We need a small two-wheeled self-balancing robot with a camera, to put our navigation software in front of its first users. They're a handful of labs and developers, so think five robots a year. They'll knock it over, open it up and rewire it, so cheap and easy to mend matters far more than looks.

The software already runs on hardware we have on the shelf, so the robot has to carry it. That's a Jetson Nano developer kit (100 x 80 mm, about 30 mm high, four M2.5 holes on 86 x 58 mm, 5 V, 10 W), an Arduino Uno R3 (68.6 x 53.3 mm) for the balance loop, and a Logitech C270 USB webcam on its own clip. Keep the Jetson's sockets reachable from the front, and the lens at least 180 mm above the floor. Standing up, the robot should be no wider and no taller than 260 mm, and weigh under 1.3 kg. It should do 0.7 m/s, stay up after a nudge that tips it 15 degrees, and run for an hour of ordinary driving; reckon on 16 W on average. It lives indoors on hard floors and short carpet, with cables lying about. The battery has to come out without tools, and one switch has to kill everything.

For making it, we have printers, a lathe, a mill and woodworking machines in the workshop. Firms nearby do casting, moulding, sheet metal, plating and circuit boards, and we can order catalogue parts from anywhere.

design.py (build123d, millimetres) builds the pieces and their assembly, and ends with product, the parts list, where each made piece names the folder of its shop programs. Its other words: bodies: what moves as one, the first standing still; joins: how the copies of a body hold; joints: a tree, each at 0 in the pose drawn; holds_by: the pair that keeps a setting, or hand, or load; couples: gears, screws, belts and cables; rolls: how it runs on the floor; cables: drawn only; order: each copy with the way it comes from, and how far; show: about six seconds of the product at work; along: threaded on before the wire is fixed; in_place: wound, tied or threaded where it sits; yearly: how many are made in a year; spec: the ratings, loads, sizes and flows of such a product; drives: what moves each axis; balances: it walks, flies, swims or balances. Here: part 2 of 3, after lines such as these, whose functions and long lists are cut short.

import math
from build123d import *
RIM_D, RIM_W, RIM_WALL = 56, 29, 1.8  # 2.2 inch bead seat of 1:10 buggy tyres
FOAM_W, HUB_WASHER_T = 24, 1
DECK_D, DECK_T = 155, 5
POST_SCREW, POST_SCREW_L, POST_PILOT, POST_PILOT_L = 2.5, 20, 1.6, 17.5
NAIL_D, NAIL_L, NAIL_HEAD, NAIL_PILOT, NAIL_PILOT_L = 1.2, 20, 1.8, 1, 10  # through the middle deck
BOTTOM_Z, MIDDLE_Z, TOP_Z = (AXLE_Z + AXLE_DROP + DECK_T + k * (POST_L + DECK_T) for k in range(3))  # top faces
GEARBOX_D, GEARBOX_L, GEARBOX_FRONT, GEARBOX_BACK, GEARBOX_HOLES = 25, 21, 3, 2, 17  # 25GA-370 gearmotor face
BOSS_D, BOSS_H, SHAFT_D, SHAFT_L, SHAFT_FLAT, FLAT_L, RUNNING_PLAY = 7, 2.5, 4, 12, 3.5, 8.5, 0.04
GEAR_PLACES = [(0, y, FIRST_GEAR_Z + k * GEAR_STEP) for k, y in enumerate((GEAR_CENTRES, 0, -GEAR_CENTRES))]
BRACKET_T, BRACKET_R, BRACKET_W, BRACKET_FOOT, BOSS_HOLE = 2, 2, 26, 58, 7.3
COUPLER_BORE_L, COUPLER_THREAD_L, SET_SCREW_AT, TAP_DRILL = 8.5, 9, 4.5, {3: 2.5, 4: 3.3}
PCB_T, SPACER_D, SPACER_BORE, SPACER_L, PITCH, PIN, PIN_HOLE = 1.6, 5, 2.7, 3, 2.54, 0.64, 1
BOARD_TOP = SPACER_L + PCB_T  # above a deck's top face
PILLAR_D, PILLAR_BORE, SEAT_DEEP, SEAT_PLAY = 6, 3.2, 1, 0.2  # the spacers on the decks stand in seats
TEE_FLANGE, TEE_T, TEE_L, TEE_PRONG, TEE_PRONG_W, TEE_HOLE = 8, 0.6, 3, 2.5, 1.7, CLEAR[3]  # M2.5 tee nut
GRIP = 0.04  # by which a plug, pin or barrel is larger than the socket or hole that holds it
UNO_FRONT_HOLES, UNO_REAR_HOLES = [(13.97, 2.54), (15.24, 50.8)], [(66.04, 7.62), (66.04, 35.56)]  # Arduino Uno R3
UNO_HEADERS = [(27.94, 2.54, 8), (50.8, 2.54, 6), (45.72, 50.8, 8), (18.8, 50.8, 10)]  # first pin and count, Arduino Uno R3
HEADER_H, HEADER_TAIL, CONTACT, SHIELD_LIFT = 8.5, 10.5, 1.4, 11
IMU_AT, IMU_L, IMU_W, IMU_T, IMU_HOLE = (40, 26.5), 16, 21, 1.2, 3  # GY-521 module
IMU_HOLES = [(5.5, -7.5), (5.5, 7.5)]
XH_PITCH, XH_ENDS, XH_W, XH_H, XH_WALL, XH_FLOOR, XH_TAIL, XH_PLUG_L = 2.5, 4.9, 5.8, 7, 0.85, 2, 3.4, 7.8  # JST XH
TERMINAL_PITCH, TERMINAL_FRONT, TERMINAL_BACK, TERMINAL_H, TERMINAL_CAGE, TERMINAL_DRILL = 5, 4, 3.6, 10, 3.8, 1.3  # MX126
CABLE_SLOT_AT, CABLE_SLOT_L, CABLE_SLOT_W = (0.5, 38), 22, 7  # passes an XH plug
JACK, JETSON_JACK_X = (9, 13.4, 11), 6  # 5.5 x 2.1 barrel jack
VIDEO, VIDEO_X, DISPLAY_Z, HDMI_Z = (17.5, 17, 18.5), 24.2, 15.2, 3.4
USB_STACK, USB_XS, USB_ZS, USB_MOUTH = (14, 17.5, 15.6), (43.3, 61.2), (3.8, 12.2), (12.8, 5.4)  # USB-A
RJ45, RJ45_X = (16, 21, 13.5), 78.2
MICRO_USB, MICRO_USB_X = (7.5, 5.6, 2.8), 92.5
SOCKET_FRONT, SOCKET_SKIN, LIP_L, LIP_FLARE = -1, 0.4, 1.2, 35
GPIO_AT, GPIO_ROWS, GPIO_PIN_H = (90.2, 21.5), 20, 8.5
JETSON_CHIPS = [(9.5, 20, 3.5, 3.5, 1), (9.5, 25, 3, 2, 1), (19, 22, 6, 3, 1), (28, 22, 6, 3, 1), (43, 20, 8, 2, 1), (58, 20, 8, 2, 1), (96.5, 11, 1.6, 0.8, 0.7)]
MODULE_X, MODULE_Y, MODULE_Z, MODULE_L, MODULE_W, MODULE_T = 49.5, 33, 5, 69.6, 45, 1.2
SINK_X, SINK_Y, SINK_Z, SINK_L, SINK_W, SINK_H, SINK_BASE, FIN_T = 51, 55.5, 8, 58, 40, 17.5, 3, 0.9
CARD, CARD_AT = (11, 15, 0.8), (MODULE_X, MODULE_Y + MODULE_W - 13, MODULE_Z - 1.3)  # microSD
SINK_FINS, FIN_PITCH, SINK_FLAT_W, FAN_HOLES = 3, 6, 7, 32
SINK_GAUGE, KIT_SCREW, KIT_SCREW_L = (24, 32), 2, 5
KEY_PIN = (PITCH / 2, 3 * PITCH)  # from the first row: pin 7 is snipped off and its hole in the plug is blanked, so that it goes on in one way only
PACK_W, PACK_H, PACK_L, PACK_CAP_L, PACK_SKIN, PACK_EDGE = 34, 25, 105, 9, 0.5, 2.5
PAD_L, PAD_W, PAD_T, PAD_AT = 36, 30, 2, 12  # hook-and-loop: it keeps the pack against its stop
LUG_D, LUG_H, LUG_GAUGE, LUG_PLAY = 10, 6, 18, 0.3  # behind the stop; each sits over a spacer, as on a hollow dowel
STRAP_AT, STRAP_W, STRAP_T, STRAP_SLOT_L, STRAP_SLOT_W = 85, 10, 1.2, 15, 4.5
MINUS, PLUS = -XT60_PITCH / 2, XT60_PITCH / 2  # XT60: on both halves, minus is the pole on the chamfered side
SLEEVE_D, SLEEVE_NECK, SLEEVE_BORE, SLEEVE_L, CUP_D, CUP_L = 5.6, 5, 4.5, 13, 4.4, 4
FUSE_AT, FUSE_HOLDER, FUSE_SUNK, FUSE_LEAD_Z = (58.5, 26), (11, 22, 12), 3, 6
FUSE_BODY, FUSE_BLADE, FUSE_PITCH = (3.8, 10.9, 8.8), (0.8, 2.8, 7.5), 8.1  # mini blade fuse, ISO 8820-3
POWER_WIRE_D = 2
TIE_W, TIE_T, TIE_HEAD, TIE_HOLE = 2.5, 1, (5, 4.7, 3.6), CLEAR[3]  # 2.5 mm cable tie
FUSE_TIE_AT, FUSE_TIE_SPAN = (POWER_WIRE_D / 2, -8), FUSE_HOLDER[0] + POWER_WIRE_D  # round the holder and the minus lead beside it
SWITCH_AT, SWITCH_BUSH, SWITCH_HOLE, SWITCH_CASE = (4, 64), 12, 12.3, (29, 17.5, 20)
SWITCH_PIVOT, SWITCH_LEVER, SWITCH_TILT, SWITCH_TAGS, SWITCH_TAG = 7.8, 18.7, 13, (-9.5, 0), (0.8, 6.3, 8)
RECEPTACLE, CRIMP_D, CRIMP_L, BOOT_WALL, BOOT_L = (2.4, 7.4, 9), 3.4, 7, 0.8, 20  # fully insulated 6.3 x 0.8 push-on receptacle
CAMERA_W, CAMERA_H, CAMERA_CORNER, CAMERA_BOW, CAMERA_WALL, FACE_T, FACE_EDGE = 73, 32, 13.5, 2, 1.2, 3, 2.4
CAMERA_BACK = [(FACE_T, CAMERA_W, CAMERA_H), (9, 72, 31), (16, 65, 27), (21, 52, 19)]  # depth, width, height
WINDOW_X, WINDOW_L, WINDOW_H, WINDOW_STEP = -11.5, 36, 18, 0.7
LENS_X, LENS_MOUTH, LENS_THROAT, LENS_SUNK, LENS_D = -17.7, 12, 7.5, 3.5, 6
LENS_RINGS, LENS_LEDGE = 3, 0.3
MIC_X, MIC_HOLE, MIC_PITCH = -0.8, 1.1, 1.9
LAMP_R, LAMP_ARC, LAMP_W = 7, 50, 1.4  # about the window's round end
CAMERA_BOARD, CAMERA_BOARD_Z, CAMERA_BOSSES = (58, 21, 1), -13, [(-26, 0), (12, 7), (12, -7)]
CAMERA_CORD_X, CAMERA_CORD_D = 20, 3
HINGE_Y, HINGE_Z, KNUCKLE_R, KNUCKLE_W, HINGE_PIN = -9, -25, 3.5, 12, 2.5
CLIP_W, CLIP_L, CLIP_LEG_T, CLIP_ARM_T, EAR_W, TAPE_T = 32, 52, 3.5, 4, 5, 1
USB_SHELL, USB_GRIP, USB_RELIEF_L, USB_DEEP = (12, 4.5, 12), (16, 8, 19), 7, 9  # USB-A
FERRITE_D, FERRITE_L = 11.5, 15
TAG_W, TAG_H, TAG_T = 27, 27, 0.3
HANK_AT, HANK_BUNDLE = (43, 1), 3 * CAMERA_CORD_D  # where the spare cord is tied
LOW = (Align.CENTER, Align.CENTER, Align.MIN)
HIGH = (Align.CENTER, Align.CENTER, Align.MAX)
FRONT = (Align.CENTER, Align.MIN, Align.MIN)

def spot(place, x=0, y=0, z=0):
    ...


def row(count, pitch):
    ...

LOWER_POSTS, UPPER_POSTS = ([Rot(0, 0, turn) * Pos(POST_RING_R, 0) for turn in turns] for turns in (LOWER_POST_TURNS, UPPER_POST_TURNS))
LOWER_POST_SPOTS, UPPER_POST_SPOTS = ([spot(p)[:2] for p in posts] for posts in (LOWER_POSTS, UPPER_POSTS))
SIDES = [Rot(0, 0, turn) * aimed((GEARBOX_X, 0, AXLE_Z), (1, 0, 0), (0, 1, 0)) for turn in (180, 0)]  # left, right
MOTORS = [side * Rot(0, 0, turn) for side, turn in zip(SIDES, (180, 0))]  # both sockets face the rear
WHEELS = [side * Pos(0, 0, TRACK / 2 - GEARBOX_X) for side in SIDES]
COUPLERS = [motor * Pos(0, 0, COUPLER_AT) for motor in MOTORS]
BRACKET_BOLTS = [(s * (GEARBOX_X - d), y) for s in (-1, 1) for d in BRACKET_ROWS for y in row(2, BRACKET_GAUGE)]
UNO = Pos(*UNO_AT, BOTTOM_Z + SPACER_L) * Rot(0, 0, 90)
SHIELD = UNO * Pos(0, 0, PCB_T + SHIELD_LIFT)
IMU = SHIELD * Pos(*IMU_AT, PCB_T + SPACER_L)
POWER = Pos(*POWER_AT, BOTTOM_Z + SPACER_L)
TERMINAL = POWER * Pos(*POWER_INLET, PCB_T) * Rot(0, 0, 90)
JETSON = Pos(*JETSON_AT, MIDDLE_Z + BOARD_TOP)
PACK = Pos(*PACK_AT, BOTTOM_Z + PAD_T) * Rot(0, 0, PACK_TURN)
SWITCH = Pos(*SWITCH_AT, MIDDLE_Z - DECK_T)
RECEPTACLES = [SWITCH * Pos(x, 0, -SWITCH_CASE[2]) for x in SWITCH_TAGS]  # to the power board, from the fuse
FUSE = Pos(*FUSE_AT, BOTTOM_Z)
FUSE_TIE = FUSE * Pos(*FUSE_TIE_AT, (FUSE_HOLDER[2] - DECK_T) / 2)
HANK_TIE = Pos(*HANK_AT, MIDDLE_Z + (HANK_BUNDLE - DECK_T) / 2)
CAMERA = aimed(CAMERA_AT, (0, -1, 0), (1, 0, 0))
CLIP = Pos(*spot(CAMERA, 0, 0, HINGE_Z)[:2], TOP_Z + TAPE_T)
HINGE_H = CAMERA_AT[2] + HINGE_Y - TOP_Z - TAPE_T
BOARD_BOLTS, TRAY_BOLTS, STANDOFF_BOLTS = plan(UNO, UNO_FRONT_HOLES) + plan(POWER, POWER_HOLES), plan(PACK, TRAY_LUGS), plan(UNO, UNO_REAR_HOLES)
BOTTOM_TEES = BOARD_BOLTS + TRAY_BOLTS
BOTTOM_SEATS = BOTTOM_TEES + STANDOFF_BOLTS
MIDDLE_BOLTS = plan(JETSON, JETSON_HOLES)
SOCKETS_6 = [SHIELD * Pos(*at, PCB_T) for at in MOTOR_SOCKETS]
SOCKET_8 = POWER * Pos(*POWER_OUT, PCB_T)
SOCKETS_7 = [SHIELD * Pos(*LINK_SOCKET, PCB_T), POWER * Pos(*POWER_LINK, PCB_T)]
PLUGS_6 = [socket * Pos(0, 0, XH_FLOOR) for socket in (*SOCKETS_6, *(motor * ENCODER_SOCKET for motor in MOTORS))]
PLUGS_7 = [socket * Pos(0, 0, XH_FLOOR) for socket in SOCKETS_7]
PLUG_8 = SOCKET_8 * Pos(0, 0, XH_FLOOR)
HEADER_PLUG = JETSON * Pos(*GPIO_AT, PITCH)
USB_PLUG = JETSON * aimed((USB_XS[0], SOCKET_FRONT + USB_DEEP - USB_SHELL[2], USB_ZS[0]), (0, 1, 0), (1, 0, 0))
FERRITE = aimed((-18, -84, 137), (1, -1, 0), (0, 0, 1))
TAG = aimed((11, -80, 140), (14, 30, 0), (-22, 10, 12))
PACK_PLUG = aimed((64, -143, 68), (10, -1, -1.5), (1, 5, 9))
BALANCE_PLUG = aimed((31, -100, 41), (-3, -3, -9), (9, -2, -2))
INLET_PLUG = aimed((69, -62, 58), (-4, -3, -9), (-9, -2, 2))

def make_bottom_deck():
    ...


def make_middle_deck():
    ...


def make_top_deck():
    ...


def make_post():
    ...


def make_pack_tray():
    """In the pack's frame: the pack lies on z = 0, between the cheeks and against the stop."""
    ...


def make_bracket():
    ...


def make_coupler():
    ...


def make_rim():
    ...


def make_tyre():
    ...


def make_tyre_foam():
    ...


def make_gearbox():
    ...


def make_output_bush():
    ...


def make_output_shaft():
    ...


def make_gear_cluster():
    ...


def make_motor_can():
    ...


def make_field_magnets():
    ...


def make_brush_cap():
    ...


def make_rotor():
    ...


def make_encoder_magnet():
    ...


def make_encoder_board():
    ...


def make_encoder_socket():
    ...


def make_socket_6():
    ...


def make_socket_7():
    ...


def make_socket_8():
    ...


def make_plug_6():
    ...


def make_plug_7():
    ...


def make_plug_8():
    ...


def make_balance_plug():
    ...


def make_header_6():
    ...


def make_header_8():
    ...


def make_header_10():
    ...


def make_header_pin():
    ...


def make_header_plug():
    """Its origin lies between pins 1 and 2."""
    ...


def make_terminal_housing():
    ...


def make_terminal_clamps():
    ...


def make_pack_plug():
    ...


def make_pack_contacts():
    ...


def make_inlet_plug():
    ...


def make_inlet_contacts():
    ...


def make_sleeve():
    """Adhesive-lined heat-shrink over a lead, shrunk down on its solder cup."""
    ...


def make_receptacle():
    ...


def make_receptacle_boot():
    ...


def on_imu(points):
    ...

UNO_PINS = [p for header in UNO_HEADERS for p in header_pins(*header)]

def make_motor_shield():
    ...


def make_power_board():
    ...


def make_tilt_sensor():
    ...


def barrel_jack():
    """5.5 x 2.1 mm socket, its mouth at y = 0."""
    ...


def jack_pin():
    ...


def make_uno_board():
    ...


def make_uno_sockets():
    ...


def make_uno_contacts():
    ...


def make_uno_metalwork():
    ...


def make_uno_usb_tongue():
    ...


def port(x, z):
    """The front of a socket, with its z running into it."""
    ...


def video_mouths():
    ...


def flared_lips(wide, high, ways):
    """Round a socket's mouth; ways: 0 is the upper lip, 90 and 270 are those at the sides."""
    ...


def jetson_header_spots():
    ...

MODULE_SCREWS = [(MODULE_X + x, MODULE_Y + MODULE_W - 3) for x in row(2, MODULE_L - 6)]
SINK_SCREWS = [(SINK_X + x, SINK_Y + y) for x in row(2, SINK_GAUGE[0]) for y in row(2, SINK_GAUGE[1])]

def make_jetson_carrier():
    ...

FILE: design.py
def make_jetson_shells():
    with BuildPart() as shells:
        for x, size in ((VIDEO_X, VIDEO), *((x, USB_STACK) for x in USB_XS), (RJ45_X, RJ45), (MICRO_USB_X, MICRO_USB)):
            with Locations((x, SOCKET_FRONT, 0)):
                Box(*size, align=FRONT)
        fillet(shells.edges().filter_by(Axis.Y), 0.6)
        extrude(port(VIDEO_X, 0) * video_mouths(), USB_DEEP + 1, mode=Mode.SUBTRACT)
        with Locations(port(VIDEO_X, (DISPLAY_Z + HDMI_Z) / 2)):
            Box(VIDEO[0] - 2 * SOCKET_SKIN, 5.6, 1, align=LOW, mode=Mode.SUBTRACT)
        with Locations(*[port(x, z) for x in USB_XS for z in USB_ZS]):
            Box(*USB_MOUTH, 1.5, align=LOW, mode=Mode.SUBTRACT)
            Box(*USB_SHELL[:2], USB_DEEP + 1, align=LOW, mode=Mode.SUBTRACT)
        with Locations(*[port(x, z) for x in USB_XS for z in USB_ZS]):
            add(flared_lips(*USB_MOUTH, (0, 90, 180, 270)))
        with Locations(port(VIDEO_X, DISPLAY_Z)):
            add(flared_lips(16.1, 5, (0, 180)))
        with Locations(*[port(x + dx, z - USB_SHELL[1] / 2).offset(2.5) for x in USB_XS for z in USB_ZS for dx in (-3, 3) if (x, z) != (USB_XS[0], USB_ZS[0])]):
            Box(1.2, 1, 2)  # springs that hold a plug
        for x, top in ((VIDEO_X, VIDEO[2]), *((x, USB_STACK[2]) for x in USB_XS)):
            with BuildSketch(Plane.XY.offset(top)):
                with Locations(*[(x + dx, SOCKET_FRONT + 5) for dx in (-3, 3)]):
                    Trapezoid(3.4, 7, 84)  # spring fingers
                    with Locations((0, 0.4)):
                        Trapezoid(2.3, 6.8, 84, mode=Mode.SUBTRACT)
                with Locations(*[(x + dx, SOCKET_FRONT + 11) for dx in (-3, 3)], (x, SOCKET_FRONT + 15)):
                    SlotOverall(2.6, 0.8)  # lances
            extrude(amount=-0.3, mode=Mode.SUBTRACT)
        with Locations(port(RJ45_X, 6)):
            Box(13, 10.5, 15, align=LOW, mode=Mode.SUBTRACT)
        with Locations(port(MICRO_USB_X, MICRO_USB[2] / 2)):
            Box(6.9, 1.9, 4, align=LOW, mode=Mode.SUBTRACT)
        add(Pos(JETSON_JACK_X, SOCKET_FRONT) * jack_pin())
        with Locations(*MODULE_SCREWS):
            Cylinder(2, MODULE_Z, align=LOW)
            Hole(KIT_SCREW / 2, MODULE_Z)
    return shells.part


def make_jetson_tongues():
    with BuildPart() as tongues:
        with Locations(*[port(x, z + 1) * Pos(0, 0, 0.5) for x in USB_XS for z in USB_ZS]):
            Box(11, 1.8, USB_DEEP, align=LOW)
    return tongues.part


def make_jetson_mouldings():
    with BuildPart() as parts:
        add(Pos(JETSON_JACK_X, SOCKET_FRONT) * barrel_jack())
        extrude(port(VIDEO_X, 0).offset(3) * video_mouths(), USB_DEEP - 2)
        with Locations(port(VIDEO_X, DISPLAY_Z).offset(0.5), port(VIDEO_X, HDMI_Z + 0.4).offset(0.5)):
            Box(11, 1.3, 3, align=LOW)
        with Locations(port(VIDEO_X, (DISPLAY_Z + HDMI_Z) / 2).offset(0.2)):
            Box(VIDEO[0] - 2 * SOCKET_SKIN, 5.6, 0.8, align=LOW)
        with Locations(*[port(x, z).offset(USB_DEEP + 0.5) for x in USB_XS for z in USB_ZS]):
            Box(*USB_SHELL[:2], 0.5, align=LOW)
        with Locations(port(RJ45_X, 6)):
            Box(13, 10.5, 15, align=LOW)
            with Locations((0, 1.2)):
                Box(11.8, 7, 13, align=LOW, mode=Mode.SUBTRACT)
            Box(5, 9, 13, align=LOW, mode=Mode.SUBTRACT)
            with Locations(*[(x, -3.8) for x in row(2, 9.4)]):
                Box(2.6, 1.6, 0.3, align=LOW, mode=Mode.SUBTRACT)  # lamp windows
        with Locations(*jetson_header_spots()):
            Box(PITCH, PITCH, PITCH, align=LOW)
            Box(PIN, PIN, PITCH, align=LOW, mode=Mode.SUBTRACT)
        with Locations((MODULE_X, MODULE_Y - 6, 0)):
            Box(MODULE_L + 4, 6, MODULE_Z + 4, align=FRONT)  # the module's edge socket
        with Locations((4, 33, 0)):
            Box(4, 21, 5.5, align=FRONT)  # camera socket
            with Locations((0, 1.5, 3)):
                Box(0.8, 18, 3, align=FRONT, mode=Mode.SUBTRACT)
        with Locations(*[(MODULE_X + x, MODULE_Y) for x in row(2, MODULE_L + 2.4)]):
            Box(1.6, 20, MODULE_Z + 2, align=FRONT)  # latches of the edge socket
        for x, y, long, wide, high in JETSON_CHIPS:
            with Locations((x, y)):
                Box(long, wide, high, align=LOW)
    return parts.part


def make_jetson_pins():
    with BuildPart() as pins:
        with Locations(*[(x, y, GPIO_PIN_H) for x, y in jetson_header_spots()]):
            Box(PIN, PIN, GPIO_PIN_H + PCB_T + 1, align=HIGH)
        with Locations(Pos(*GPIO_AT, PITCH) * Pos(*KEY_PIN)):
            Box(PITCH, PITCH, GPIO_PIN_H, align=LOW, mode=Mode.SUBTRACT)
    return pins.part


def make_jetson_module():
    with BuildPart() as module:
        with Locations((MODULE_X, MODULE_Y, MODULE_Z)):
            Box(MODULE_L, MODULE_W, MODULE_T, align=FRONT)
        with Locations((SINK_X, SINK_Y, SINK_Z)):
            Box(17, 17, SINK_Z - MODULE_Z, align=HIGH)  # processor
            with GridLocations(40, 16, 2, 2):
                Box(10, 14, SINK_Z - MODULE_Z, align=HIGH)  # memory and supply
        with Locations((MODULE_X, MODULE_Y + MODULE_W - 14, MODULE_Z)):
            Box(14, 14, 1.8, align=(Align.CENTER, Align.MIN, Align.MAX))  # card slot
        with Locations(CARD_AT):
            Box(CARD[0] - GRIP, *CARD[1:], align=FRONT, mode=Mode.SUBTRACT)
        with Locations(*MODULE_SCREWS, *SINK_SCREWS):
            Hole(KIT_SCREW / 2 + 0.1)
    return module.part


def make_kit_screw():
    return button_screw(KIT_SCREW, KIT_SCREW_L)


def make_memory_card():
    with BuildPart() as card:
        with Locations(CARD_AT):
            Box(*CARD, align=FRONT)
    return card.part


def make_jetson_heat_sink():
    stem = SINK_W / 2 - SINK_FLAT_W
    with BuildPart() as sink:
        with BuildSketch(Plane.YZ.offset(SINK_X)) as profile:
            with Locations((SINK_Y, SINK_Z)):
                Rectangle(SINK_W, SINK_BASE, align=(Align.CENTER, Align.MIN))
                with Locations(*[(y, 0) for y in row(SINK_FINS, FIN_PITCH) + row(2, 2 * stem + FIN_T)]):
                    Rectangle(FIN_T, SINK_H, align=(Align.CENTER, Align.MIN))
                for z, thick in ((SINK_H, 2), (SINK_H - 5.5, FIN_T), (SINK_H - 10, FIN_T)):
                    with Locations(*[(y, z) for y in row(2, SINK_W - SINK_FLAT_W)]):
                        Rectangle(SINK_FLAT_W, thick, align=(Align.CENTER, Align.MAX))
        extrude(amount=SINK_L / 2, both=True)
        with Locations((SINK_X, SINK_Y, SINK_Z + SINK_H)):
            with GridLocations(FAN_HOLES, FAN_HOLES, 2, 2):
                Hole(1.35, 3)
        with Locations(*[(x, y, MODULE_Z + MODULE_T) for x, y in SINK_SCREWS]):
            Cylinder(KIT_SCREW, SINK_Z - MODULE_Z - MODULE_T, align=LOW)
            Hole(KIT_SCREW / 2, KIT_SCREW_L - 0.5)
    return sink.part


# ---- Battery, fuse and switch
def pack_bar(inset, start, end):
    with BuildPart() as bar:
        with BuildSketch(Plane.XZ.offset(-start)):
            with Locations((0, PACK_H / 2)):
                RectangleRounded(PACK_W - 2 * inset, PACK_H - 2 * inset, PACK_EDGE - inset)
        extrude(amount=start - end)
    return bar.part


def make_pack_sleeve():
    with BuildPart() as sleeve:
        add(pack_bar(0, PACK_CAP_L, PACK_L))
        fillet(sleeve.edges().group_by(Axis.Y)[-1], 1)
        add(pack_bar(PACK_SKIN, PACK_CAP_L, PACK_L - 1), mode=Mode.SUBTRACT)
    return sleeve.part


def make_pack_cells():
    cell = (PACK_H - 2 * PACK_SKIN) / 3
    with BuildPart() as cells:
        with BuildSketch(Plane.XZ.offset(-PACK_CAP_L)):
            with Locations(*[(0, PACK_H / 2 + z) for z in row(3, cell)]):
                RectangleRounded(PACK_W - 2 * PACK_SKIN, cell, PACK_EDGE)
        extrude(amount=PACK_CAP_L + 1 - PACK_L)
    return cells.part


def make_pack_cap():
    """The padded end over the cells' tabs, where the leads leave."""
    with BuildPart() as cap:
        add(pack_bar(0, 0, PACK_CAP_L))
        fillet(cap.edges().group_by(Axis.Y)[0], 2)
    return cap.part


def make_pack_pad():
    with BuildPart() as pad:
        with Locations((0, PAD_AT)):
            Box(PAD_W, PAD_L, PAD_T, align=(Align.CENTER, Align.MIN, Align.MAX))
    return pad.part


def make_strap():
    with BuildPart() as strap:
        with BuildSketch(Plane.XZ.offset(-STRAP_AT)):
            with Locations((0, (PACK_H - PAD_T - DECK_T) / 2)):
                for grow, mode in ((STRAP_T, Mode.ADD), (0, Mode.SUBTRACT)):
                    RectangleRounded(PACK_W + 2 * grow + 1, PACK_H + PAD_T + DECK_T + 2 * grow, 0.5 + grow, mode=mode)
        extrude(amount=STRAP_W / 2, both=True)
    return strap.part


def cable_tie(wide, high):
    """Closed round a bundle that runs along y, its head underneath and its tail cut off."""
    with BuildPart() as tie:
        with BuildSketch(Plane.XZ):
            RectangleRounded(wide + 2 * TIE_T, high + 2 * TIE_T, 1.5 * TIE_T)
            RectangleRounded(wide, high, TIE_T / 2, mode=Mode.SUBTRACT)
        extrude(amount=TIE_W / 2, both=True)
        with Locations((0, 0, -high / 2)):
            Box(*TIE_HEAD, align=HIGH)
    return tie.part


def make_fuse_tie():
    return cable_tie(FUSE_TIE_SPAN, FUSE_HOLDER[2] + DECK_T)


def make_hank_tie():
    return cable_tie(HANK_BUNDLE, HANK_BUNDLE + DECK_T)


def fuse_shape(less):
    with BuildPart() as fuse:
        with Locations((0, 0, FUSE_HOLDER[2] - FUSE_SUNK)):
            Box(*FUSE_BODY, align=LOW)
            with GridLocations(0, FUSE_PITCH, 1, 2):
                Box(FUSE_BLADE[0] - less, *FUSE_BLADE[1:], align=HIGH)
    return fuse.part


def make_fuse_holder():
    with BuildPart() as holder:
        Box(*FUSE_HOLDER, align=LOW)
        fillet(holder.edges().filter_by(Axis.Z), 1.5)
        fillet(holder.edges().group_by(Axis.Z)[-1], 1)
        add(fuse_shape(GRIP), mode=Mode.SUBTRACT)
        with Locations((0, 0, FUSE_HOLDER[2])):
            Box(FUSE_BODY[0] + 0.4, FUSE_BODY[1] + 0.4, FUSE_SUNK, align=HIGH, mode=Mode.SUBTRACT)
    return holder.part


def make_fuse():
    return fuse_shape(0)


def make_switch_bush():
    with BuildPart() as bush:
        Box(*SWITCH_CASE[:2], 0.6, align=HIGH)
        Cylinder(SWITCH_BUSH / 2, SWITCH_BUSH, align=LOW)
        chamfer(bush.edges().group_by(Axis.Z)[-1], 0.8)
        with Locations((0, 0, SWITCH_PIVOT - 0.4 * SWITCH_BUSH)):
            Cylinder(0.36 * SWITCH_BUSH + 0.05, SWITCH_BUSH, align=LOW, mode=Mode.SUBTRACT)
    return bush.part


def make_switch_case():
    long, wide, high = SWITCH_CASE
    with BuildPart() as case:
        with Locations((0, 0, -0.6)):
            Box(long - 0.4, wide - 0.4, high - 0.6, align=HIGH)
        chamfer(case.edges().group_by(Axis.Z)[0], 1)
    return case.part


def make_switch_tags():
    with BuildPart() as tags:
        with Locations(*[(x, 0, -SWITCH_CASE[2]) for x in SWITCH_TAGS]):
            Box(*SWITCH_TAG, align=HIGH)
    return tags.part


def make_switch_lever():
    with BuildPart() as lever:
        with Locations(Pos(0, 0, SWITCH_PIVOT) * Rot(0, -SWITCH_TILT, 0)):
            Sphere(0.36 * SWITCH_BUSH)
            Cone(2, 3, SWITCH_LEVER, align=LOW)
            with Locations((0, 0, SWITCH_LEVER)):
                Sphere(3)
    return lever.part


def make_switch_nut():
    with BuildPart() as nut:
        with BuildSketch():
            RegularPolygon(7, 6, major_radius=False)
            Circle(SWITCH_BUSH / 2, mode=Mode.SUBTRACT)
        extrude(amount=2)
    return nut.part


def camera_outline(wide, high):
    with BuildSketch() as outline:
        x, y = wide / 2, high / 2 - CAMERA_BOW
        with BuildLine():
            for s in (1, -1):
                ThreePointArc((s * x, s * y), (0, s * high / 2), (-s * x, s * y))
                Line((-s * x, s * y), (-s * x, -s * y))
        make_face()
        fillet(outline.vertices(), high / 2 - (CAMERA_H / 2 - CAMERA_CORNER))
    return outline.sketch


def camera_hull(inset):
    rows = [(min(depth, CAMERA_BACK[-1][0] - inset), wide - 2 * inset, high - 2 * inset) for depth, wide, high in CAMERA_BACK]
    with BuildPart() as hull:
        loft([Pos(0, 0, -depth) * camera_outline(wide, high) for depth, wide, high in rows])
    return hull.part


def make_camera_faceplate():
    with BuildPart() as plate:
        extrude(camera_outline(CAMERA_W, CAMERA_H), -FACE_T)
        fillet(plate.edges().group_by(Axis.Z)[-1], FACE_EDGE)
        extrude(Pos(0, 0, -CAMERA_WALL) * camera_outline(CAMERA_W - 2 * FACE_EDGE, CAMERA_H - 2 * FACE_EDGE), -FACE_T, mode=Mode.SUBTRACT)
        with BuildSketch():
            with Locations((WINDOW_X, 0)):
                SlotOverall(WINDOW_L, WINDOW_H)
        extrude(amount=-FACE_T, mode=Mode.SUBTRACT)
    return plate.part


def make_camera_front():
    with BuildPart() as front:
        extrude(Pos(0, 0, -CAMERA_WALL) * camera_outline(CAMERA_W - 2 * FACE_EDGE, CAMERA_H - 2 * FACE_EDGE), CAMERA_WALL - FACE_T)
        with BuildSketch(Plane.XY.offset(-WINDOW_STEP)):
            with Locations((WINDOW_X, 0)):
                SlotOverall(WINDOW_L - 0.4, WINDOW_H - 0.4)
        extrude(amount=-CAMERA_WALL)
        with Locations((LENS_X, 0, -WINDOW_STEP)):
            Cylinder(LENS_MOUTH / 2 + 0.8, LENS_SUNK - WINDOW_STEP, align=HIGH)
            inward, down = (LENS_MOUTH - LENS_THROAT) / 2 / LENS_RINGS, (LENS_SUNK - WINDOW_STEP) / LENS_RINGS
            for k in range(LENS_RINGS):  # a stepped funnel
                with Locations((0, 0, -k * down)):
                    Cone(LENS_MOUTH / 2 - (k + 1) * inward, LENS_MOUTH / 2 - k * inward - LENS_LEDGE * bool(k), down, align=HIGH, mode=Mode.SUBTRACT)
        with Locations((MIC_X, 0)):
            with GridLocations(MIC_PITCH, MIC_PITCH, 3, 3):
                Hole(MIC_HOLE / 2)
        with BuildSketch():
            with BuildLine(mode=Mode.PRIVATE) as lamp:
                CenterArc((WINDOW_X - (WINDOW_L - WINDOW_H) / 2, 0), LAMP_R, 180 - LAMP_ARC / 2, LAMP_ARC)
            SlotArc(lamp.edge(), LAMP_W)  # the lamp's window
        extrude(amount=-CAMERA_WALL, mode=Mode.SUBTRACT)
    return front.part


def make_camera_back():
    with BuildPart() as back:
        add(camera_hull(0))
        with Locations((0, HINGE_Y, HINGE_Z)):
            Cylinder(KNUCKLE_R, KNUCKLE_W, rotation=(0, 90, 0))
            Box(KNUCKLE_W, 2 * KNUCKLE_R - 2, 9, align=LOW)
            Cylinder(HINGE_PIN / 2, KNUCKLE_W + 2 * EAR_W, rotation=(0, 90, 0))
        add(camera_hull(CAMERA_WALL), mode=Mode.SUBTRACT)
        with BuildPart(mode=Mode.PRIVATE) as bosses:
            with Locations(*[(x, y, CAMERA_BOARD_Z) for x, y in CAMERA_BOSSES]):
                Cylinder(1.8, CAMERA_BACK[-1][0], align=HIGH)
            add(camera_hull(CAMERA_WALL / 2), mode=Mode.INTERSECT)
        add(bosses.part)
        with Locations((CAMERA_CORD_X, 0, -CAMERA_BACK[-1][0])):
            Cylinder(CAMERA_CORD_D / 2 + 1.2, 3)  # cord grommet
            Hole(CAMERA_CORD_D / 2 + 0.1, 3)
    return back.part


def make_camera_board():
    wide, high, thick = CAMERA_BOARD
    with BuildPart() as board:
        extrude(Pos(0, 0, CAMERA_BOARD_Z) * camera_outline(wide, high), thick)
        with Locations((0, 0, CAMERA_BOARD_Z + thick)):
            with Locations((LENS_X, 0)):
                Box(5, 5, 0.8, align=LOW)  # image sensor
            with Locations((MIC_X, 0)):
                Cylinder(3, 5, align=LOW)  # microphone
            with Locations((18, 0)):
                Box(7, 7, 1, align=LOW)  # USB controller
    return board.part


def make_lens_holder():
    foot = CAMERA_BOARD_Z + CAMERA_BOARD[2]
    with BuildPart() as holder:
        with Locations((LENS_X, 0, foot)):
            Box(11, 11, 3, align=LOW)
            Cylinder(LENS_THROAT / 2 + 0.8, -LENS_SUNK - foot, align=LOW)
            Box(8, 8, 2, align=LOW, mode=Mode.SUBTRACT)
            Hole(LENS_D / 2 - 1)
        with Locations((LENS_X, 0, -LENS_SUNK)):
            Hole(LENS_D / 2, 2)
    return holder.part


def make_lens():
    with BuildPart() as lens:
        with BuildSketch(Plane.XZ):
            with BuildLine():
                Polyline((0, 0), (0, -2), (LENS_D / 2, -2), (LENS_D / 2, -0.8))
                TangentArc((0, 0), (LENS_D / 2, -0.8), tangent=(1, 0))
            make_face()
        revolve(axis=Axis.Z)
    return lens.part


def make_camera_clip():
    """Folded shut; the hinge lies over its origin, and it runs to the rear."""
    with BuildPart() as clip:  # its leg folds on a second friction hinge, which stays shut and is not drawn
        with BuildSketch():
            with Locations((0, -KNUCKLE_R)):
                RectangleRounded(CLIP_W, CLIP_L, 6, align=(Align.CENTER, Align.MIN))
        extrude(amount=CLIP_LEG_T + CLIP_ARM_T + 0.5)
        fillet(clip.edges().group_by(Axis.Z)[-1], 1.5)
        with Locations((0, -KNUCKLE_R, CLIP_LEG_T)):
            Box(CLIP_W, CLIP_L - 8, 0.5, align=FRONT, mode=Mode.SUBTRACT)  # between its arm and the folded leg
        with Locations((0, 0, HINGE_H)):
            Cylinder(KNUCKLE_R, KNUCKLE_W + 2 * EAR_W, rotation=(0, 90, 0))
            Box(KNUCKLE_W + 0.2, 2 * KNUCKLE_R + 3, 2 * (HINGE_H - CLIP_LEG_T), mode=Mode.SUBTRACT)
            Cylinder(HINGE_PIN / 2 + 0.02, CLIP_W, rotation=(0, 90, 0), mode=Mode.SUBTRACT)
    return clip.part


def make_tape():
    with BuildPart() as tape:
        Box(CLIP_W - 8, CLIP_L - 10, TAPE_T, align=(Align.CENTER, Align.MIN, Align.MAX))
    return tape.part


def make_usb_shell():
    wide, high, long = USB_SHELL
    with BuildPart() as shell:
        Box(wide + GRIP, high + GRIP, long, align=LOW)
        with Locations((0, -1, long)):
            Box(wide - 0.6, 1.9, USB_DEEP, align=HIGH, mode=Mode.SUBTRACT)
    return shell.part


def make_usb_grip():
    with BuildPart() as grip:
        Box(*USB_GRIP, align=HIGH)
        fillet(grip.edges().filter_by(Axis.Z), 3)
        fillet(grip.edges().group_by(Axis.Z)[0], 2)
        with Locations((0, 0, -USB_GRIP[2])):
            Cone(CAMERA_CORD_D / 2 + 0.6, CAMERA_CORD_D / 2 + 1.6, USB_RELIEF_L, align=HIGH)
    return grip.part


def make_ferrite():
    with BuildPart() as ferrite:
        Cylinder(FERRITE_D / 2, FERRITE_L, align=LOW)
        fillet(ferrite.edges().filter_by(GeomType.CIRCLE), 1)
        Hole(CAMERA_CORD_D / 2)
    return ferrite.part


def make_tag():
    with BuildPart() as tag:
        with BuildSketch():
            Circle(CAMERA_CORD_D / 2 + TAG_T)
            Rectangle(TAG_H, TAG_T, align=(Align.MIN, Align.CENTER))
            Circle(CAMERA_CORD_D / 2, mode=Mode.SUBTRACT)
        extrude(amount=TAG_W / 2, both=True)
    return tag.part


# ---- Standard parts
def screw(d, length, head, key):
    """head: its outline (r, z) from the shank to the top; key: across the flats of its socket."""
    top = head[-1][1]
    with BuildPart() as part:
        with BuildSketch(Plane.XZ):
            Polygon((0, -length), (0.38 * d, -length), (d / 2, 0.12 * d - length), *head, (0, top), align=None)
        revolve(axis=Axis.Z)
        with BuildSketch(Plane.XY.offset(top)):
            RegularPolygon(key / 2, 6, major_radius=False)
        extrude(amount=-0.4 * d, mode=Mode.SUBTRACT)
    return part.part


def cap_screw(length):
    return screw(2.5, length, [(1.25, 0), (2.25, 0), (2.25, 2.25), (2.05, 2.5)], 2)


def button_screw(d, length):
    return screw(d, length, [(d / 2, 0), (0.95 * d, 0), (0.95 * d, 0.08 * d), (0.86 * d, 0.22 * d), (0.65 * d, 0.42 * d), (0.39 * d, 0.55 * d)], 0.64 * d)


def make_board_screw():
    return cap_screw(12)


def make_shield_screw():
    return cap_screw(6)


def make_sensor_screw():
    return cap_screw(10)


def make_motor_screw():
    return button_screw(3, 5)


def make_wheel_screw():
    return button_screw(4, 14)


def make_bracket_bolt():
    return screw(3, 12, [(1.5, -1.86), (3.36, 0)], 2)


def make_standoff_screw():
    return screw(2.5, 14, [(1.25, -1.55), (2.8, 0)], 1.5)


def make_set_screw():
    return screw(3, 4, [(1.5, 0)], 1.5)


def make_post_screw():
    with BuildPart() as part:
        with BuildSketch(Plane.XZ):
            Polygon((0, -POST_SCREW_L), (0.1, -POST_SCREW_L), (POST_SCREW / 2, 3 - POST_SCREW_L), (POST_SCREW / 2, -POST_SCREW / 2), (POST_SCREW, 0), (0, 0), align=None)
        revolve(axis=Axis.Z)
        with PolarLocations(0, 2, 0, 180):
            Box(2.4, 0.6, 2, mode=Mode.SUBTRACT)
    return part.part


def make_nail():
    with BuildPart() as nail:
        with BuildSketch(Plane.XZ):
            Polygon((0, -NAIL_L), (0.06, -NAIL_L), (NAIL_D / 2, 2 - NAIL_L), (NAIL_D / 2, -1.3), (NAIL_HEAD / 2, -0.6), (NAIL_HEAD / 2, 0), (0, 0), align=None)
        revolve(axis=Axis.Z)
    return nail.part


def nut(d, flats, high, collar=0):
    with BuildPart() as part:
        with BuildSketch():
            RegularPolygon(flats / 2, 6, major_radius=False)
        extrude(amount=high)
        if collar:
            with Locations((0, 0, high)):
                Cone(flats / 2 - 0.15, flats / 2 - 0.55, collar, align=LOW)
        Hole(d / 2)
    return part.part


def make_board_nut():
    return nut(2.5, 5, 2, 0.75)


def make_lock_nut():
    return nut(3, 5.5, 2.4, 1.6)


def ring(outside, bore, high):
    with BuildPart() as part:
        Cylinder(outside / 2, high, align=LOW)
        Hole(bore / 2)
    return part.part


def make_hub_washer():
    return ring(12, 4.3, HUB_WASHER_T)


def make_tee_nut():
    """Its flange lies on z = 0, and its barrel points down into the wood."""
    r = TEE_FLANGE / 2
    with BuildPart() as part:
        with BuildSketch():
            Circle(r)
            with PolarLocations(0, 4):  # the four prongs that are bent out of these gaps lie buried in the plywood, and are not drawn
                Polygon((r - TEE_PRONG_W, 0), (r + 1, 0), (r, TEE_PRONG), align=None, mode=Mode.SUBTRACT)
        extrude(amount=TEE_T)
        Cylinder((TEE_HOLE + GRIP) / 2, TEE_L, align=HIGH)
        Hole(2.5 / 2)
    return part.part


def make_deck_spacer():
    return ring(PILLAR_D, PILLAR_BORE, SPACER_L + SEAT_DEEP)


def make_spacer():
    return ring(SPACER_D, SPACER_BORE, SPACER_L)


def make_standoff():
    return nut(2.5, 5, SHIELD_LIFT)


def headers(count):
    return [SHIELD * Pos(x + (n - 1) * PITCH / 2, y, PCB_T) for x, y, n in UNO_HEADERS if n == count]


def copies(piece, places):
    return [place * piece for place in places]


def at_height(spots, z, down=False):
    return [Pos(x, y, z) * Rot(180 * down, 0, 0) for x, y in spots]


if __name__ == "__main__":
    assembly = Compound(children=[
        Pos(0, 0, BOTTOM_Z) * make_bottom_deck(),  # Bottom deck-1
        Pos(0, 0, MIDDLE_Z) * make_middle_deck(),  # Middle deck-1
        Pos(0, 0, TOP_Z) * make_top_deck(),  # Top deck-1
        *copies(make_post(), [Pos(0, 0, z) * p for z, posts in ((BOTTOM_Z, LOWER_POSTS), (MIDDLE_Z, UPPER_POSTS)) for p in posts]),  # Post
        *copies(make_post_screw(), at_height(LOWER_POST_SPOTS, BOTTOM_Z - DECK_T, True) + at_height(UPPER_POST_SPOTS, MIDDLE_Z - DECK_T, True)),  # Post screw
        *copies(make_nail(), at_height(LOWER_POST_SPOTS, MIDDLE_Z)),  # Nail
        *copies(make_bracket(), SIDES),  # Bracket
        *copies(make_bracket_bolt(), at_height(BRACKET_BOLTS, BOTTOM_Z)),  # Bracket bolt
        *copies(make_lock_nut(), at_height(BRACKET_BOLTS, BOTTOM_Z - DECK_T - BRACKET_T, True)),  # Lock nut
        *copies(make_gearbox(), MOTORS),  # Gearbox
        *copies(make_output_bush(), MOTORS),  # Output bush
        *copies(make_output_shaft(), MOTORS),  # Output shaft

        *copies(make_gear_cluster(), [motor * Pos(*GEAR_PLACES[0]) for motor in MOTORS]),  # First gear
        *copies(make_gear_cluster(), [motor * Pos(*GEAR_PLACES[1]) for motor in MOTORS]),  # Second gear
        *copies(make_gear_cluster(), [motor * Pos(*GEAR_PLACES[2]) for motor in MOTORS]),  # Third gear
        *copies(make_motor_can(), MOTORS),  # Motor can
        *copies(make_field_magnets(), MOTORS),  # Field magnets
        *copies(make_brush_cap(), MOTORS),  # Brush cap
        *copies(make_rotor(), MOTORS),  # Rotor
        *copies(make_encoder_magnet(), MOTORS),  # Encoder magnet
        *copies(make_encoder_board(), MOTORS),  # Encoder board
        *copies(make_encoder_socket(), MOTORS),  # Encoder socket
        *copies(make_motor_screw(), [motor * Pos(x, 0, BRACKET_T) for motor in MOTORS for x in row(2, GEARBOX_HOLES)]),  # Motor screw
        *copies(make_coupler(), COUPLERS),  # Coupler
        *copies(make_set_screw(), [c * Pos(0, SHAFT_FLAT - SHAFT_D / 2 + 4, SET_SCREW_AT) * Rot(-90, 0, 0) for c in COUPLERS]),  # Set screw
        *copies(make_rim(), WHEELS),  # Rim
        *copies(make_tyre(), WHEELS),  # Tyre
        *copies(make_tyre_foam(), WHEELS),  # Tyre foam
        *copies(make_hub_washer(), [wheel * Pos(0, 0, RIM_W / 2) for wheel in WHEELS]),  # Hub washer
        *copies(make_wheel_screw(), [wheel * Pos(0, 0, RIM_W / 2 + HUB_WASHER_T) for wheel in WHEELS]),  # Wheel screw
        UNO * make_uno_board(),  # Uno board-1
        UNO * make_uno_sockets(),  # Uno sockets-1
        UNO * make_uno_contacts(),  # Uno contacts-1
        UNO * make_uno_metalwork(),  # Uno metalwork-1
        UNO * make_uno_usb_tongue(),  # Uno USB tongue-1
        SHIELD * make_motor_shield(),  # Motor shield-1
        *copies(make_header_6(), headers(6)),  # Short header
        *copies(make_header_8(), headers(8)),  # Header
        *copies(make_header_10(), headers(10)),  # Long header
        *copies(make_header_pin(), [SHIELD * Pos(*at, PCB_T) for at in UNO_PINS]),  # Header pin
        IMU * make_tilt_sensor(),  # Tilt sensor-1
        POWER * make_power_board(),  # Power board-1
        TERMINAL * make_terminal_housing(),  # Terminal housing-1
        TERMINAL * make_terminal_clamps(),  # Terminal clamps-1
        *copies(make_socket_6(), SOCKETS_6),  # Six-pole socket
        *copies(make_socket_7(), SOCKETS_7),  # Link socket
        *copies(make_plug_6(), PLUGS_6),  # Six-pole plug
        *copies(make_plug_7(), PLUGS_7),  # Link plug
        SOCKET_8 * make_socket_8(),  # Computer socket-1
        PLUG_8 * make_plug_8(),  # Computer plug-1
        *copies(make_tee_nut(), at_height(BOTTOM_TEES, BOTTOM_Z - DECK_T, True) + at_height(MIDDLE_BOLTS, MIDDLE_Z - DECK_T, True)),  # Tee nut
        *copies(make_deck_spacer(), at_height(BOTTOM_SEATS, BOTTOM_Z - SEAT_DEEP) + at_height(MIDDLE_BOLTS, MIDDLE_Z - SEAT_DEEP)),  # Deck spacer
        *copies(make_spacer(), [IMU * Pos(*at, -SPACER_L) for at in IMU_HOLES]),  # Spacer
        *copies(make_standoff(), [UNO * Pos(*at, PCB_T) for at in UNO_REAR_HOLES]),  # Standoff
        *copies(make_standoff_screw(), at_height(STANDOFF_BOLTS, BOTTOM_Z - DECK_T, True)),  # Standoff screw
        *copies(make_board_screw(), at_height(BOARD_BOLTS, BOTTOM_Z + BOARD_TOP) + at_height(TRAY_BOLTS, BOTTOM_Z + LUG_H) + at_height(MIDDLE_BOLTS, MIDDLE_Z + BOARD_TOP)),  # Board screw
        *copies(make_shield_screw(), [SHIELD * Pos(*at, PCB_T) for at in UNO_REAR_HOLES]),  # Shield screw
        *copies(make_sensor_screw(), [SHIELD * Pos(*at) * Rot(180, 0, 0) for at in on_imu(IMU_HOLES)]),  # Sensor screw
        *copies(make_board_nut(), [IMU * Pos(*at, IMU_T) for at in IMU_HOLES]),  # Board nut
        JETSON * make_jetson_carrier(),  # Jetson carrier-1
        JETSON * make_jetson_shells(),  # Jetson shells-1
        JETSON * make_jetson_tongues(),  # Jetson tongues-1
        JETSON * make_jetson_mouldings(),  # Jetson mouldings-1
        JETSON * make_jetson_pins(),  # Jetson pins-1
        JETSON * make_jetson_module(),  # Jetson module-1
        JETSON * make_memory_card(),  # Memory card-1
        JETSON * make_jetson_heat_sink(),  # Jetson heat sink-1
        *copies(make_kit_screw(), [JETSON * p for p in at_height(MODULE_SCREWS, MODULE_Z + MODULE_T) + at_height(SINK_SCREWS, MODULE_Z, True)]),  # Kit screw
        HEADER_PLUG * make_header_plug(),  # Header plug-1
        PACK * make_pack_sleeve(),  # Pack sleeve-1
        PACK * make_pack_cells(),  # Pack cells-1
        PACK * make_pack_cap(),  # Pack cap-1
        PACK * make_pack_pad(),  # Pack pad-1
        PACK * make_pack_tray(),  # Pack tray-1
        PACK * make_strap(),  # Strap-1
        PACK_PLUG * make_pack_plug(),  # Pack plug-1
        PACK_PLUG * make_pack_contacts(),  # Pack contacts-1
        BALANCE_PLUG * Pos(0, 0, XH_PLUG_L) * Rot(180, 0, 0) * make_balance_plug(),  # Balance plug-1
        INLET_PLUG * make_inlet_plug(),  # Inlet plug-1
        INLET_PLUG * make_inlet_contacts(),  # Inlet contacts-1
        PACK_PLUG * Pos(PLUS, 0) * make_sleeve(),  # Red sleeve-1
        *copies(make_sleeve(), [PACK_PLUG * Pos(MINUS, 0), *(INLET_PLUG * Pos(pole, 0) for pole in (MINUS, PLUS))]),  # Black sleeve
        FUSE * make_fuse_holder(),  # Fuse holder-1
        FUSE * make_fuse(),  # Fuse-1
        FUSE_TIE * make_fuse_tie(),  # Fuse tie-1
        SWITCH * make_switch_bush(),  # Switch bush-1
        SWITCH * make_switch_case(),  # Switch case-1
        SWITCH * make_switch_tags(),  # Switch tags-1
        SWITCH * make_switch_lever(),  # Switch lever-1
        SWITCH * Pos(0, 0, DECK_T) * make_switch_nut(),  # Switch nut-1
        *copies(make_receptacle(), RECEPTACLES),  # Receptacle
        *copies(make_receptacle_boot(), RECEPTACLES),  # Receptacle boot
        CAMERA * make_camera_faceplate(),  # Camera faceplate-1
        CAMERA * make_camera_front(),  # Camera front-1
        CAMERA * make_camera_back(),  # Camera back-1
        CAMERA * make_camera_board(),  # Camera board-1
        CAMERA * make_lens_holder(),  # Lens holder-1
        CAMERA * Pos(LENS_X, 0, -LENS_SUNK) * make_lens(),  # Lens-1
        CLIP * make_camera_clip(),  # Camera clip-1
        CLIP * make_tape(),  # Tape-1
        USB_PLUG * make_usb_shell(),  # USB shell-1
        USB_PLUG * make_usb_grip(),  # USB grip-1
        FERRITE * make_ferrite(),  # Ferrite-1
        TAG * make_tag(),  # Tag-1
        HANK_TIE * make_hank_tie(),  # Hank tie-1
    ])


# ---- Cable runs
AHEAD, BEHIND, BELOW = (0, -1, 0), (0, 1, 0), (0, 0, -1)
PACK_LEAD_D, BALANCE_WIRE_D, LOOM_D, JETSON_CORD_D = 4.5, 2.2, 3.6, 3.4
HANK_PASSES = [(0, 2), (-1, 2), (-1, 1), (0, 1), (1, 1), (1, 0), (0, 0), (-1, 0)]  # column and layer of each pass through the tie
HANK_TURNS = [(13, 17, 20, 139), (12, 16, -5, 141), (14, 22, -22, 139), (12, 15, -15, 136), (17, 15, -10, 130), (14, 19, 25, 133), (12, 31, 15, 143)]  # half sizes across and along, heading, height of the far side


def way(place, x=0, y=0, z=1):
    return tuple((place * Pos(x, y, z)).position - place.position)


def cable(d, finish, *points):
    """points: a place, or a place and the way that the cable runs there; otherwise it heads from the last point for the next."""
    spots = [Vector(p[0] if len(p) == 2 else p) for p in points]
    through = []
    for k, p in enumerate(points):
        near = [(b - a).normalized() for a, b in zip(spots[max(k - 1, 0):k + 1], spots[max(k - 1, 0) + 1:k + 2])]
        heading = Vector(p[1]) if len(p) == 2 else sum(near, Vector())
        through.append(["chassis", [round(v, 2) for v in spots[k]], [round(v, 3) for v in heading.normalized()]])
    return {"d": d, "finish": finish, "through": through}


def leaves(place, x=0, z=XH_PLUG_L):
    return spot(place, x, 0, z), way(place)


def enters(place, x=0, z=XH_PLUG_L):
    return spot(place, x, 0, z), way(place, z=-1)


def into_cup(plug, pole):
    return [leaves(plug, pole, -z) for z in (SLEEVE_L, CUP_L)]


def out_of_cup(plug, pole):
    return [enters(plug, pole, -z) for z in (CUP_L, SLEEVE_L)]


def hank():
    passes = [Vector(*HANK_AT, MIDDLE_Z) + Vector(column, 0, layer + 0.5) * CAMERA_CORD_D for column, layer in HANK_PASSES]
    points = [(tuple(passes[0]), AHEAD)]
    for start, end, (across, along, heading, far) in zip(passes, passes[1:], HANK_TURNS):
        middle = (start + end) / 2
        turn, rise = Pos(middle) * Rot(0, 0, heading), (far - middle.Z) / 2
        points += [(spot(turn, across * (1 - c), -along * s, rise * (1 - c)), way(turn, across * s, -along * c, rise * s)) for c, s in ((0, 1), (-1, 0), (0, -1))]
        points.append((tuple(end), AHEAD))
    return points


def camera_cord():
    cord = cable(CAMERA_CORD_D, "black rubber", (spot(CAMERA, CAMERA_CORD_X, 0, -CAMERA_BACK[-1][0]), way(CAMERA, z=-1)),
                 (42, -52, 210), (58, -45, 213), (71, -39, 207), (78, -34, 194), (77, -29, 179), (70, -16, 164), (60, 3, 152), (48, 10, 142), *hank(),
                 (41, -39, 134), (24, -52, 139), (spot(TAG, z=TAG_W / 2), way(TAG, z=-1)), (spot(TAG, z=-TAG_W / 2), way(TAG, z=-1)),
                 (spot(FERRITE, z=FERRITE_L), way(FERRITE, z=-1)), (spot(FERRITE), way(FERRITE, z=-1)), leaves(USB_PLUG, z=-USB_GRIP[2] - USB_RELIEF_L))
    cord["through"][0][0] = "camera head"
    return cord


def motor_loom(side):
    x, y = CABLE_SLOT_AT[0], CABLE_SLOT_AT[1] + 4 * (2 * side - 1)
    socket = spot(PLUGS_6[side], z=XH_PLUG_L)
    over = ((x + socket[0]) / 2, (y + socket[1]) / 2, socket[2] + 13)
    return cable(LOOM_D, "black rubber", leaves(PLUGS_6[2 + side]), ((x, y, BOTTOM_Z - DECK_T), (0, 0, 1)), ((x, y, socket[2] - 4), (0, 0, 1)), over, enters(PLUGS_6[side]))


def balance_wire(k, finish):
    start, end = row(4, BALANCE_WIRE_D)[k], row(4, XH_PITCH)[k]
    run = [Vector(p) + Vector(0.95, -0.3, 0) * start for p in ((52, -68, 78), (47, -78, 70), (41, -88, 61))]
    return cable(BALANCE_WIRE_D, finish, (spot(PACK, PACK_W / 2 - 3 + start / 2, 1, PACK_H / 2 + start), way(PACK, 0, -1, -0.3)), *map(tuple, run), leaves(BALANCE_PLUG, end, 0))


def terminal_entry(pole):
    return spot(TERMINAL, row(2, TERMINAL_PITCH)[pole], -1, 3.6), way(TERMINAL, 0, 1, 0)


def at_fuse(x, end):
    return spot(FUSE, x, end * FUSE_HOLDER[1] / 2, FUSE_LEAD_Z), BEHIND


def crimp(k, up):
    """A lead's way through the boot of a receptacle, up into it or down out of it."""
    ends = [(spot(RECEPTACLES[k], z=-z), (0, 0, up)) for z in (BOOT_L, RECEPTACLE[2] + CRIMP_L)]
    return ends[::up]


INLET_RUN = [(74, -53, 76), (68, -41, 76), (59, -27, 79), (56.5, -9, 79)]
BESIDE = Vector(POWER_WIRE_D, 0, 1)

# ---- Bought units and their parts: material, finish, grams
GEARMOTOR = "gear motor 25 mm (25GA-370), 12 V, spur gearbox 34:1, 200 rpm, 0.15 N m, 2 A stall, Hall encoder"
GEARS = ("First gear", "Second gear", "Third gear")
UNITS = {
    GEARMOTOR: {"Gearbox": ("steel", "zinc steel", 24), "Output bush": ("sintered bronze", "bronze", 0.8), "Output shaft": ("steel", "steel", 3.2),
                **{gear: ("sintered steel", "steel", 1.1) for gear in GEARS}, "Motor can": ("steel", "zinc steel", 17.5), "Field magnets": ("ferrite", "dark grey paint", 13.5),
                "Brush cap": ("pa66 with carbon brushes", "black plastic", 2), "Rotor": ("electrical steel and copper", "copper", 23), "Encoder magnet": ("bonded ferrite", "black plastic", 1.3),
                "Encoder board": ("FR4", "green plastic", 2), "Encoder socket": ("pa66", "white plastic", 0.6)},
    "1:10 buggy tyre 87 x 35, spiked, with foam insert": {"Tyre": ("rubber NR", "black rubber", 30), "Tyre foam": ("foam", "grey foam", 3)},
    "Arduino Uno R3 controller, 7 to 12 V, 0.5 W": {"Uno board": ("FR4", "#16467a plastic", 12), "Uno sockets": ("pbt", "black plastic", 6), "Uno metalwork": ("tinned steel", "nickel", 4.8),
                                                     "Uno contacts": ("brass", "gold", 2), "Uno USB tongue": ("pbt", "white plastic", 0.2)},
    "NVIDIA Jetson Nano developer kit, 5 V, 10 W, with 32 GB card": {
        "Jetson carrier": ("FR4", "#18201c plastic", 36), "Jetson shells": ("tinned steel", "nickel", 26), "Jetson tongues": ("pbt", "#1746b8 plastic", 1),
        "Jetson mouldings": ("pbt", "black plastic", 13), "Jetson pins": ("brass", "gold", 1.3), "Jetson module": ("FR4", "#18201c plastic", 18), "Memory card": ("epoxy", "black plastic", 0.3),
        "Jetson heat sink": ("aluminium 6063-T6", "black anodised", 42), "Kit screw": ("steel", "nickel", 0.2)},
    "lithium polymer pack 3S, 11.1 V, 2200 mAh, 25 C, with balance lead": {"Pack sleeve": ("pvc", "#c41a1e plastic", 6), "Pack cells": ("lithium polymer pouch cells", "aluminium", 156),
                                                                          "Pack cap": ("foam and tape", "black plastic", 12)},
    "XT60 socket, 60 A": {"Pack plug": ("pa66", "#f0c24a plastic", 1.4), "Pack contacts": ("brass", "gold", 2.2)},
    "XT60 plug, 60 A": {"Inlet plug": ("pa66", "#eeae1e plastic", 1.4), "Inlet contacts": ("brass", "gold", 2)},
    "JST XH plug, 4 poles": {"Balance plug": ("pa66", "black plastic", 0.4)},
    "adhesive-lined heat-shrink sleeve 6.4 mm, red": {"Red sleeve": ("polyolefin", "#e03a3e rubber", 0.2)},
    "adhesive-lined heat-shrink sleeve 6.4 mm, black": {"Black sleeve": ("polyolefin", "black rubber", 0.2)},
    "Logitech C270 webcam, 720p, USB 5 V 1 W, with clip": {
        "Camera faceplate": ("ABS", "#223352 plastic", 3), "Camera front": ("ABS", "#0e1420 plastic", 4), "Camera back": ("ABS", "black plastic", 7), "Camera board": ("FR4", "#101a14 plastic", 5),
        "Lens holder": ("ABS", "black plastic", 1), "Lens": ("glass", "#090c12 plastic", 0.2), "Camera clip": ("ABS", "black plastic", 22)},
    "USB plug, USB-A, moulded on a 3 mm cable, 2 A": {"USB shell": ("stainless steel 304", "nickel", 1.3), "USB grip": ("pvc", "black plastic", 4)},
    "ferrite sleeve 11.5 x 15, moulded on the cable": {"Ferrite": ("ferrite", "#1c2433 plastic", 5)},
    "cable tag 27 x 27": {"Tag": ("PET", "#141a30 plastic", 0.3)},
    "double-sided foam tape 24 x 42 x 1": {"Tape": ("foam", "grey foam", 0.5)},
    "self-adhesive hook-and-loop tape, low profile, pair 30 x 36 x 2": {"Pack pad": ("fabric", "black fabric", 1)},
    "hook-and-loop strap 10 x 200": {"Strap": ("fabric", "black fabric", 1.5)},
    "GY-521 tilt sensor module (MPU-6050), 5 V, with pin header": {"Tilt sensor": ("FR4", "#16336a plastic", 2)},
    "set of stacking headers for Arduino R3, 2.54 mm pitch, 3 A a pin": {"Short header": ("pbt", "black plastic", 0.3), "Header": ("pbt", "black plastic", 0.4),
                                                                         "Long header": ("pbt", "black plastic", 0.5), "Header pin": ("brass", "gold", 0.12)},
    "crimp plug 2x20, 2.54 mm pitch, 3 A a contact, 39 contacts and a polarising key": {"Header plug": ("pa66", "black plastic", 5)},
    "JST XH socket, 6 poles, 3 A a contact": {"Six-pole socket": ("pa66", "white plastic", 0.7)},
    "JST XH socket, 7 poles, 3 A a contact": {"Link socket": ("pa66", "white plastic", 0.8)},
    "JST XH plug, 6 poles, 3 A a contact": {"Six-pole plug": ("pa66", "white plastic", 0.7)},
    "JST XH plug, 7 poles, 3 A a contact": {"Link plug": ("pa66", "white plastic", 0.8)},
    "JST XH socket, 8 poles, 3 A a contact": {"Computer socket": ("pa66", "white plastic", 0.9)},
    "JST XH plug, 8 poles, 3 A a contact": {"Computer plug": ("pa66", "white plastic", 0.9)},
    "push-on receptacle 6.3 x 0.8, fully insulated, crimp terminal, 10 A": {"Receptacle": ("brass", "tin", 0.7), "Receptacle boot": ("pa66", "#c41a1e plastic", 0.4)},
    "screw terminal MX126, 2 poles, 5 mm pitch, 10 A": {"Terminal housing": ("pa66", "green plastic", 0.5), "Terminal clamps": ("brass, tinned", "tin", 1.2)},
    "in-line holder for a mini blade fuse, 20 A": {"Fuse holder": ("pvc", "black plastic", 4)},
    "mini blade fuse 5 A 32 V": {"Fuse": ("pa66", "#b08a5a plastic", 0.5)},
    "cable tie 2.5 x 160, nylon, 80 N": {"Fuse tie": ("pa66", "black plastic", 0.3)},
    "cable tie 2.5 x 100, nylon, 80 N": {"Hank tie": ("pa66", "black plastic", 0.3)},
    "toggle switch M12, on-off, SPST, 10 A 250 V": {"Switch bush": ("brass", "nickel", 9), "Switch case": ("thermoset plastic", "black plastic", 10), "Switch tags": ("brass", "tin", 0.8),
                                                    "Switch lever": ("brass", "chrome", 5.5)},
    "thin panel nut M12x1, hexagon 14, 2 thick, brass": {"Switch nut": ("brass", "nickel", 1)},
    "round spacer M2.5 x 3, bore 2.7, outside 5, nylon": {"Spacer": ("pa6", "natural white nylon", 0.05)},
    "round spacer M3 x 4, bore 3.2, outside 6, nylon": {"Deck spacer": ("pa6", "natural white nylon", 0.09)},
    "tee nut M2.5 x 3.6, four prongs, steel": {"Tee nut": ("mild steel", "zinc steel", 0.3)},
    "hexagon standoff M2.5 x 11, female-female, 5 across flats, brass": {"Standoff": ("brass", "brass", 1.6)},
    "large or penny washer ISO7093 M4, 12 x 1, zinc steel": {"Hub washer": ("mild steel", "zinc steel", 0.8)},
    "nail 1.2 x 20, lost head 1.8, steel": {"Nail": ("mild steel wire", "bright steel", 0.18)},
}
STANDARD = {"Post screw": "WOOD 2.5x20", "Bracket bolt": "ISO10642 M3x12", "Lock nut": "ISO10511 M3", "Motor screw": "ISO7380 M3x5", "Set screw": "ISO4026 M3x4", "Standoff screw": "ISO10642 M2.5x14",
            "Wheel screw": "ISO7380 M4x14", "Board screw": "ISO4762 M2.5x12", "Shield screw": "ISO4762 M2.5x6", "Sensor screw": "ISO4762 M2.5x10", "Board nut": "ISO10511 M2.5"}


def thread(male, d, pitch, start, end):
    return {"male": male, "d": d, "pitch": pitch, "from": start, "to": end}


PIECES = {
    "Bottom deck": {"folder": "bottom_deck", "material": "plywood", "finish": "#e0b08e plywood"},
    "Middle deck": {"folder": "middle_deck", "material": "plywood", "finish": "#e0b08e plywood"},
    "Top deck": {"folder": "top_deck", "material": "plywood", "finish": "#e0b08e plywood"},
    "Post": {"folder": "post", "material": "pine", "finish": "pine"},
    "Bracket": {"folder": "bracket", "material": "steel DC01", "finish": "blackened steel"},
    "Coupler": {"folder": "coupler", "material": "brass C360", "finish": "brass"},
    "Rim": {"folder": "rim", "material": "PETG", "finish": "#c8181c plastic"},
    "Pack tray": {"folder": "pack_tray", "material": "PETG", "finish": "black plastic"},
    "Motor shield": {"folder": "motor_shield", "material": "FR4", "finish": "black plastic"},
    "Power board": {"folder": "power_board", "material": "FR4", "finish": "black plastic"},
    **{name: {"bought": size} for name, size in STANDARD.items()},
    **{name: {"bought": unit, "material": material, "finish": finish, "grams": grams} for unit, parts in UNITS.items() for name, (material, finish, grams) in parts.items()},
}
for band in ("Strap", "Fuse tie", "Hank tie"):
    PIECES[band]["flexible"] = True
PIECES["Gearbox"]["threads"] = [thread(False, 3, 0.5, [x, 0, 0], [x, 0, -4.5]) for x in row(2, GEARBOX_HOLES)]
PIECES["Standoff"]["threads"] = [thread(False, 2.5, 0.45, [0, 0, 0], [0, 0, SHIELD_LIFT])]
PIECES["Tee nut"]["threads"] = [thread(False, 2.5, 0.45, [0, 0, -TEE_L], [0, 0, TEE_T])]
PIECES["Kit screw"]["threads"] = [thread(True, KIT_SCREW, 0.4, [0, 0, 0], [0, 0, -KIT_SCREW_L])]
PIECES["Jetson shells"]["threads"] = [thread(False, KIT_SCREW, 0.4, [*at, MODULE_Z], [*at, 0]) for at in MODULE_SCREWS]
PIECES["Jetson heat sink"]["threads"] = [thread(False, KIT_SCREW, 0.4, [*at, MODULE_Z + MODULE_T], [*at, MODULE_Z + MODULE_T + KIT_SCREW_L - 0.5]) for at in SINK_SCREWS]
PIECES["Switch bush"]["threads"] = [thread(True, SWITCH_BUSH, 1, [0, 0, 0.5], [0, 0, SWITCH_BUSH])]
PIECES["Switch nut"]["threads"] = [thread(False, SWITCH_BUSH, 1, [0, 0, 0], [0, 0, 2])]


def named(piece, *numbers):
    """The copies of a piece: one number, or the first and the last."""
    return [f"{piece}-{n}" for n in range(numbers[0], numbers[-1] + 1)]


def unit(part, n=1):
    """All parts of the n-th copy of the bought unit that has this part."""
    parts = next(parts for parts in UNITS.values() if part in parts)
    return [f"{name}-{n}" for name in parts]


def put(what, direction=(0, 0, 1), travel=40):
    return {"put": what, "from": list(direction), "travel": travel}


HANDS = {1: "left", 2: "right"}
OUTWARD = {1: (-1, 0, 0), 2: (1, 0, 0)}
BODIES, JOINTS, COUPLES, DRIVES = {"chassis": ["Bottom deck-1"]}, [], [], []
